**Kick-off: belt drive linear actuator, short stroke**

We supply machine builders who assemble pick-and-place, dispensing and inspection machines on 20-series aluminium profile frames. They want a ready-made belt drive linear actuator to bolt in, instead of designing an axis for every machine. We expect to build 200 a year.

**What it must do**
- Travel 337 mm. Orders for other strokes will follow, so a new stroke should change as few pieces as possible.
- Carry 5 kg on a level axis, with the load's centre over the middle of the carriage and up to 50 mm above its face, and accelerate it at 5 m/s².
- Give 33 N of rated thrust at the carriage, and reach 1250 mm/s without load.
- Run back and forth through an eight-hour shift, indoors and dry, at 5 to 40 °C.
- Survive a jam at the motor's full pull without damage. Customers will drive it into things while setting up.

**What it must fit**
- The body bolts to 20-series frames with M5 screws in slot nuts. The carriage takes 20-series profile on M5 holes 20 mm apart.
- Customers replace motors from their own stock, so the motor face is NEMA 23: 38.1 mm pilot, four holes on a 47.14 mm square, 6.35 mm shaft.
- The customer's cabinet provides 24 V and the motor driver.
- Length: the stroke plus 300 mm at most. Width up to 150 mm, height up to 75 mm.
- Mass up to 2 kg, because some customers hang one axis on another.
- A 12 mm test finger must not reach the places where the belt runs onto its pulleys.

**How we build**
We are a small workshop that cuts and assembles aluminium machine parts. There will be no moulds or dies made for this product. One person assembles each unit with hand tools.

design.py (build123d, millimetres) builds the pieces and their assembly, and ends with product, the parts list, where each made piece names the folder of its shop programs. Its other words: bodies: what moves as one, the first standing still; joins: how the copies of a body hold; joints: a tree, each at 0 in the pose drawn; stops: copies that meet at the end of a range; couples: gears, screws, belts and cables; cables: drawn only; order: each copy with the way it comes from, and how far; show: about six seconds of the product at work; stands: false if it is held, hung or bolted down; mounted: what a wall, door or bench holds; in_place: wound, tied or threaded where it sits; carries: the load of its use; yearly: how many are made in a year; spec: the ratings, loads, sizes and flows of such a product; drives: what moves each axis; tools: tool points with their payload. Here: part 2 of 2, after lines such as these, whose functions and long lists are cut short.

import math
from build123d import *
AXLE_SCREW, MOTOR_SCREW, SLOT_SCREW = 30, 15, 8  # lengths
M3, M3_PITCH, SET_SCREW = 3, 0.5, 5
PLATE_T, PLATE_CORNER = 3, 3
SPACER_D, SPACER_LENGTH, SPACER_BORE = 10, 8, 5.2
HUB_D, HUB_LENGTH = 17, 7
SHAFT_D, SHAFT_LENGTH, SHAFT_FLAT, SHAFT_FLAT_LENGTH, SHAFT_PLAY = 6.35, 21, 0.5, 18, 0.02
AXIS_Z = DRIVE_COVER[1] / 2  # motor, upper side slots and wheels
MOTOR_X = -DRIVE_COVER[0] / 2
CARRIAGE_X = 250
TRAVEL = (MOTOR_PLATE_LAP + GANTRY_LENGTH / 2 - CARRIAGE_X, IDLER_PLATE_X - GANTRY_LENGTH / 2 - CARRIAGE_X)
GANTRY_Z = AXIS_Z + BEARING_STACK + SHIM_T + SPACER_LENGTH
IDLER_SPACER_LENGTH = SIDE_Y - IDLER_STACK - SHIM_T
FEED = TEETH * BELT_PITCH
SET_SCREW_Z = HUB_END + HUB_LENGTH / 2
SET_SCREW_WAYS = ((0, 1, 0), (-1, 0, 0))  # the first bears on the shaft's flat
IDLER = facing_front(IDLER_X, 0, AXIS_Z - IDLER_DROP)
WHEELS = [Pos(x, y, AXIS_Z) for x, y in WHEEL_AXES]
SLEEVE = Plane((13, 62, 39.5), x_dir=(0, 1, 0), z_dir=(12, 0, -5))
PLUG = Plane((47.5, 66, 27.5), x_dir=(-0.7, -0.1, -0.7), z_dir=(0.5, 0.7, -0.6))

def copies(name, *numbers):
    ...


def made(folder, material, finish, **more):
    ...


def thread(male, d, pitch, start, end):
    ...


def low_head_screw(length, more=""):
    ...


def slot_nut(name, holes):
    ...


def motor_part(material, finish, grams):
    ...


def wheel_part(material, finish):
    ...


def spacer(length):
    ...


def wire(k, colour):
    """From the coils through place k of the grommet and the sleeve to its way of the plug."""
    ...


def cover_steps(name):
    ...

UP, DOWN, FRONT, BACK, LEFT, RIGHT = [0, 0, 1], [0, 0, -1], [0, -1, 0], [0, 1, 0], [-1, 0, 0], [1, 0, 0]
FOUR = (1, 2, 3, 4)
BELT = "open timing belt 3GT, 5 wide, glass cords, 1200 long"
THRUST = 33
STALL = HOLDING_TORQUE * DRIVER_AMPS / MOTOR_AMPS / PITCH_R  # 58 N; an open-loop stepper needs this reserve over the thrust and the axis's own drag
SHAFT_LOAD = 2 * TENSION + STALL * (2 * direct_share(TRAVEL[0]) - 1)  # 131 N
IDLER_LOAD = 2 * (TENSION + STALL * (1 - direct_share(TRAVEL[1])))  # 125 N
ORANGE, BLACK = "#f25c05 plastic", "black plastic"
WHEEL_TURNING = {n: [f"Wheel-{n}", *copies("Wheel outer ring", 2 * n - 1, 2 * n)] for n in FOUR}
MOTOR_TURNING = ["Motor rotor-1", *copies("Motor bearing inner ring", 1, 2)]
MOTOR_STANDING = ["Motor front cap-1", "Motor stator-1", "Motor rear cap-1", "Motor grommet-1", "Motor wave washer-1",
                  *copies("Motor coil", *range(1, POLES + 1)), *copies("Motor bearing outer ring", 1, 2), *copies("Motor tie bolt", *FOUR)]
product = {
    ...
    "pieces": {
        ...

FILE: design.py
        "Idler cover face": made("idler_cover_face", "ABS", ORANGE),
        "Idler cover rim": made("idler_cover_rim", "ABS", ORANGE),
        "Motor front cap": motor_part("aluminium", "black paint", 58),
        "Motor stator": motor_part("steel", "black paint", 285),
        "Motor rear cap": motor_part("aluminium", "black paint", 40),
        "Motor rotor": motor_part("steel", "steel", 160),
        "Motor coil": motor_part("copper", "copper", 12),
        "Motor bearing inner ring": motor_part("steel", "steel", 3),
        "Motor bearing outer ring": motor_part("steel", "steel", 9),
        "Motor wave washer": motor_part("steel", "steel", 0.5),
        "Motor tie bolt": motor_part("steel", "zinc steel", 3),
        "Motor grommet": motor_part("PA6", BLACK, 0.5),
        "Lead sleeve": {"bought": "PVC sleeving 4 mm", "material": "PVC", "finish": BLACK, "grams": 0.3},
        "Motor plug": {"bought": "SM plug, 4 ways, 2.5 mm pitch, 3 A, latching", "material": "PA6", "finish": BLACK, "grams": 1},
        "Pulley": {"bought": "timing pulley 3GT, 20 teeth, two flanges, bore 6.35, hub tapped 2 x M3", "material": "aluminium", "finish": "aluminium",
                   "threads": [thread(False, M3, M3_PITCH, *[[x * d / 2, y * d / 2, SET_SCREW_Z] for d in (HUB_D, SHAFT_D)])
                               for x, y, _ in SET_SCREW_WAYS]},
        "Wheel": wheel_part("acetal (POM)", BLACK),
        "Wheel outer ring": wheel_part("steel", "steel"),
        "Wheel core": wheel_part("steel", "steel"),
        "Wheel spacer": spacer(SPACER_LENGTH),
        "Idler spacer": spacer(IDLER_SPACER_LENGTH),
        "Eccentric spacer": {"bought": "V-slot eccentric spacer M5, 6 long, 10 AF", "material": "stainless steel", "finish": "stainless steel"},
        "Belt": {"bought": BELT, "material": "rubber", "finish": "black rubber", "grams": 14},
        "Belt end": {"bought": BELT, "material": "rubber", "finish": "black rubber", "grams": 0.8},
        "Cable tie": {"bought": "cable tie 2.5 x 100", "material": "PA6", "finish": BLACK, "grams": 0.2},
        "Bearing inner ring": {"bought": "BEARING 625"},
        "Bearing outer ring": {"bought": "BEARING 625"},
        "Shim": {"bought": "precision shim washer 5 x 8 x 1", "material": "steel", "finish": "steel"},
        "Wheel screw": low_head_screw(AXLE_SCREW),
        "Idler screw": low_head_screw(AXLE_SCREW),
        "Motor screw": low_head_screw(MOTOR_SCREW),
        "Plate screw": low_head_screw(SLOT_SCREW, " with locking patch"),
        "Cover screw": {"bought": "ISO7380 M5x8", "finish": "stainless steel"},  # with a locking patch; 0.4 N m on the plastic
        "Set screw": {"bought": "ISO4026 M3x5"},  # set with threadlocker
        "Locknut": {"bought": "ISO7040 M5"},
        "Slot nut": slot_nut("sliding T-slot nut M5 with sprung ball, 20 series", 1),
        "Double slot nut": slot_nut("double sliding T-slot nut M5, 20 series", 2),
    },
    "bodies": {
        "frame": ["Rail-1"],
        "carriage": ["Gantry plate-1", *copies("Wheel spacer", 1, 2), *copies("Eccentric spacer", 1, 2), *copies("Wheel screw", *FOUR),
                     *copies("Locknut", *FOUR), *copies("Shim", *range(1, 9)), *copies("Wheel core", *FOUR),
                     *copies("Belt end", 1, 2), *copies("Cable tie", 1, 2)],
        "rotor": [*MOTOR_TURNING, "Pulley-1", *copies("Set screw", 1, 2)],
        "idler": ["Idler-1", *copies("Bearing outer ring", 1, 2)],
        **{f"wheel {n}": WHEEL_TURNING[n] for n in FOUR},
    },
    "joins": [
        *[[f"Bearing outer ring-{n}", "Idler-1", "press"] for n in (1, 2)],
        *[[f"Cable tie-{n}", f"Belt end-{n}", "tie"] for n in (1, 2)],
        *[[f"Belt end-{n}", "Gantry plate-1", "tie"] for n in (1, 2)],
        *[[f"{end} cover {part}-1", f"{end} cover body-1", "glue"] for end in ("Drive", "Idler") for part in ("face", "rim")],
    ],
    # The eccentrics (0.7 each way) and the idler plate (3.5 in, 2 out) are set once and clamped by their screws; they have no joints
    "joints": [
        {"name": "travel", "type": "slide", "on": "frame", "moves": "carriage", "at": [CARRIAGE_X, 0, AXIS_Z], "axis": RIGHT, "range": list(TRAVEL)},
        {"name": "motor", "type": "hinge", "on": "frame", "moves": "rotor", "at": [MOTOR_X, 0, AXIS_Z], "axis": BACK},
        {"name": "idler", "type": "hinge", "on": "frame", "moves": "idler", "at": list(IDLER.position), "axis": BACK},
        *[{"name": f"wheel {n}", "type": "hinge", "on": "carriage", "moves": f"wheel {n}", "at": list(WHEELS[n - 1].position), "axis": UP} for n in FOUR],
    ],
    "stops": [
        {"joint": "travel", "at": TRAVEL[0], "between": ["Gantry plate-1", "Motor plate-1"]},
        {"joint": "travel", "at": TRAVEL[1], "between": ["Gantry plate-1", "Idler plate-1"]},
    ],
    "couples": [
        {"follows": "motor", "drive": "travel", "ratio": 360 / FEED, "between": ["Pulley-1", "Belt end-1"], "belt": "Belt-1"},
        {"follows": "idler", "drive": "motor", "between": ["Idler-1", "Pulley-1"], "belt": "Belt-1"},
        *[{"follows": f"wheel {n}", "drive": "travel", "between": [f"Wheel-{n}", "Rail-1"], "friction": True} for n in FOUR],
    ],
    # The working thrust speeds the payload up at 5 m/s2 on a level rail, on ramps rounded over 50 ms. The top speed is without load.
    # With no brake, an upright rail drops the payload.
    "drives": [{"joint": "travel", "by": ["Motor stator-1", "Motor rotor-1"], "rated": THRUST, "peak": round(STALL), "speed": 1250, "brake": False}],
    "tools": [{"on": "Gantry plate-1", "at": [CARRIAGE_X, 0, GANTRY_Z + PLATE_T], "payload_kg": 5}],
    # Supply: 24 V, 4 A, fused, from the customer's cabinet, whose stop button cuts the power of the stepper driver.
    # Motor: a chopper driver there, set to DRIVER_AMPS (1.25 A rms, 1.8 A peak) and no higher, reaches it through the 3 A plug and
    # four 22 AWG wires: phase A on black and green (ways 1 and 2), phase B on red and blue (ways 3 and 4).
    # It runs open loop: no brake, encoder, sensor or fan. The customer's home and limit switches go on slot nuts and into that cabinet.
    "cables": [wire(k, colour) for k, colour in enumerate(("black", "red", "green", "blue"))],
    "order": [
        {"put": ["Rail-1"]},
        {"group": "carriage", "steps": [
            {"put": ["Gantry plate-1"]},
            {"put": copies("Eccentric spacer", 1, 2), "from": DOWN, "travel": 10},
            {"put": copies("Wheel screw", *FOUR), "from": UP, "travel": 38},
            {"put": copies("Wheel spacer", 1, 2), "from": DOWN, "travel": 30},
            *[{"put": copies("Shim", *layer), "from": DOWN, "travel": 25} for layer in ((7, 8), (5, 6), FOUR)],
            *[{"put": [*WHEEL_TURNING[n], f"Wheel core-{n}"], "from": DOWN, "travel": 25} for n in FOUR],
            {"put": copies("Locknut", *FOUR), "from": DOWN, "travel": 15}]},
        {"put": ["@carriage"], "from": RIGHT, "travel": 310},  # it goes on with the eccentrics open, which are then set and locked
        {"put": ["Slot nut-1"], "from": LEFT, "travel": 25},
        {"put": ["Slot nut-2"], "from": RIGHT, "travel": 25},
        # Each end plate takes its nuts on the bench, a turn loose, and slides into the slots with them; a gauge sets the motor plate's lap
        {"group": "motor end", "steps": [
            {"put": ["Motor plate-1"]},
            {"put": copies("Plate screw", *FOUR), "from": BACK, "travel": 15},
            {"put": copies("Double slot nut", 1, 2), "from": FRONT, "travel": 10}]},
        {"put": ["@motor end"], "from": LEFT, "travel": 45},
        {"group": "drive", "steps": [
            {"put": [*MOTOR_STANDING, *MOTOR_TURNING]},
            # The motor arrives with its sleeve and plug already on the wires
            {"put": ["Lead sleeve-1"], "from": list(SLEEVE.z_dir), "travel": 35},
            {"put": ["Motor plug-1"], "from": list(PLUG.z_dir), "travel": 15},
            {"put": ["Pulley-1"], "from": FRONT, "travel": 25},
            {"put": ["Set screw-1"], "from": UP, "travel": 10},
            {"put": ["Set screw-2"], "from": LEFT, "travel": 10}]},
        {"put": ["@drive"], "from": BACK, "travel": 30},
        {"put": copies("Motor screw", *FOUR), "from": FRONT, "travel": 20},
        {"put": copies("Locknut", 6, 7, 8, 9), "from": BACK, "travel": 55},
        {"group": "idler", "steps": [
            {"put": ["Idler-1"]},
            {"put": ["Bearing inner ring-2", "Bearing outer ring-2"], "from": FRONT, "travel": 12}]},
        # The axle centres the two inner shims before the second bearing is pressed in over it, by a sleeve on its outer ring
        {"group": "idler end", "steps": [
            {"put": ["Idler screw-1"]},
            {"put": ["Shim-9"], "from": BACK, "travel": 35},
            {"put": ["@idler"], "from": BACK, "travel": 35},
            {"put": ["Shim-10"], "from": BACK, "travel": 30},
            {"put": ["Shim-11"], "from": BACK, "travel": 30},
            {"put": ["Bearing inner ring-1", "Bearing outer ring-1"], "from": BACK, "travel": 30},
            {"put": ["Shim-12"], "from": BACK, "travel": 20},
            {"put": ["Idler spacer-1"], "from": BACK, "travel": 20},
            {"put": ["Idler plate-1"], "from": BACK, "travel": 20},
            {"put": ["Locknut-5"], "from": BACK, "travel": 15},
            {"put": copies("Plate screw", 5, 6), "from": BACK, "travel": 15},
            {"put": ["Double slot nut-3"], "from": FRONT, "travel": 10}]},
        # It stays loose until the belt is tied. With the carriage at the motor's stop, a spring balance in the hook hole pulls
        # 2 x TENSION while the two screws are tightened; the long upper run then sounds 70 to 73 Hz
        {"put": ["@idler end"], "from": RIGHT, "travel": 45},
        {"put": ["Belt-1"], "in_place": "threaded"},
        {"put": copies("Belt end", 1, 2), "in_place": "threaded"},  # the two ends of that same belt
        {"put": copies("Cable tie", 1, 2), "in_place": "tied"},
        cover_steps("Drive cover"),
        {"put": ["@Drive cover"], "from": LEFT, "travel": 85},
        cover_steps("Idler cover"),
        {"put": ["@Idler cover"], "from": RIGHT, "travel": 55},
        {"put": copies("Cover screw", 1, 2), "from": FRONT, "travel": 15},
    ],
    "show": [
        {"move": {"travel": TRAVEL[0] + 2}, "seconds": 1.2},
        {"move": {"travel": TRAVEL[1] - 2}, "seconds": 1.8},
        {"move": {"travel": 60}, "seconds": 0.7},
        {"move": {"travel": -40}, "seconds": 0.7},
        {"move": {"travel": -140}, "seconds": 0.7},
        {"move": {"travel": 0}, "seconds": 0.9},
    ],
    "carries": [{"on": ["Gantry plate-1"], "newtons": 50}],
    "stands": False,
    "mounted": ["Rail-1"],
    "spec": {
        "grams": 1600,
        "volts": 24,
        "work": [{"drive": "travel", "by": "motor", "out": "travel", "travel": TRAVEL[1] - TRAVEL[0], "newtons": THRUST,
                  "rated": round(STALL)}],  # what the motor gives at the driver's current
        "mates": [["Motor plate-1", "NEMA 23"]],
        "loads": [{"on": "Pulley-1", "newtons": round(SHAFT_LOAD), "way": RIGHT}, {"on": "Idler-1", "newtons": round(IDLER_LOAD), "way": LEFT}],
    },
}
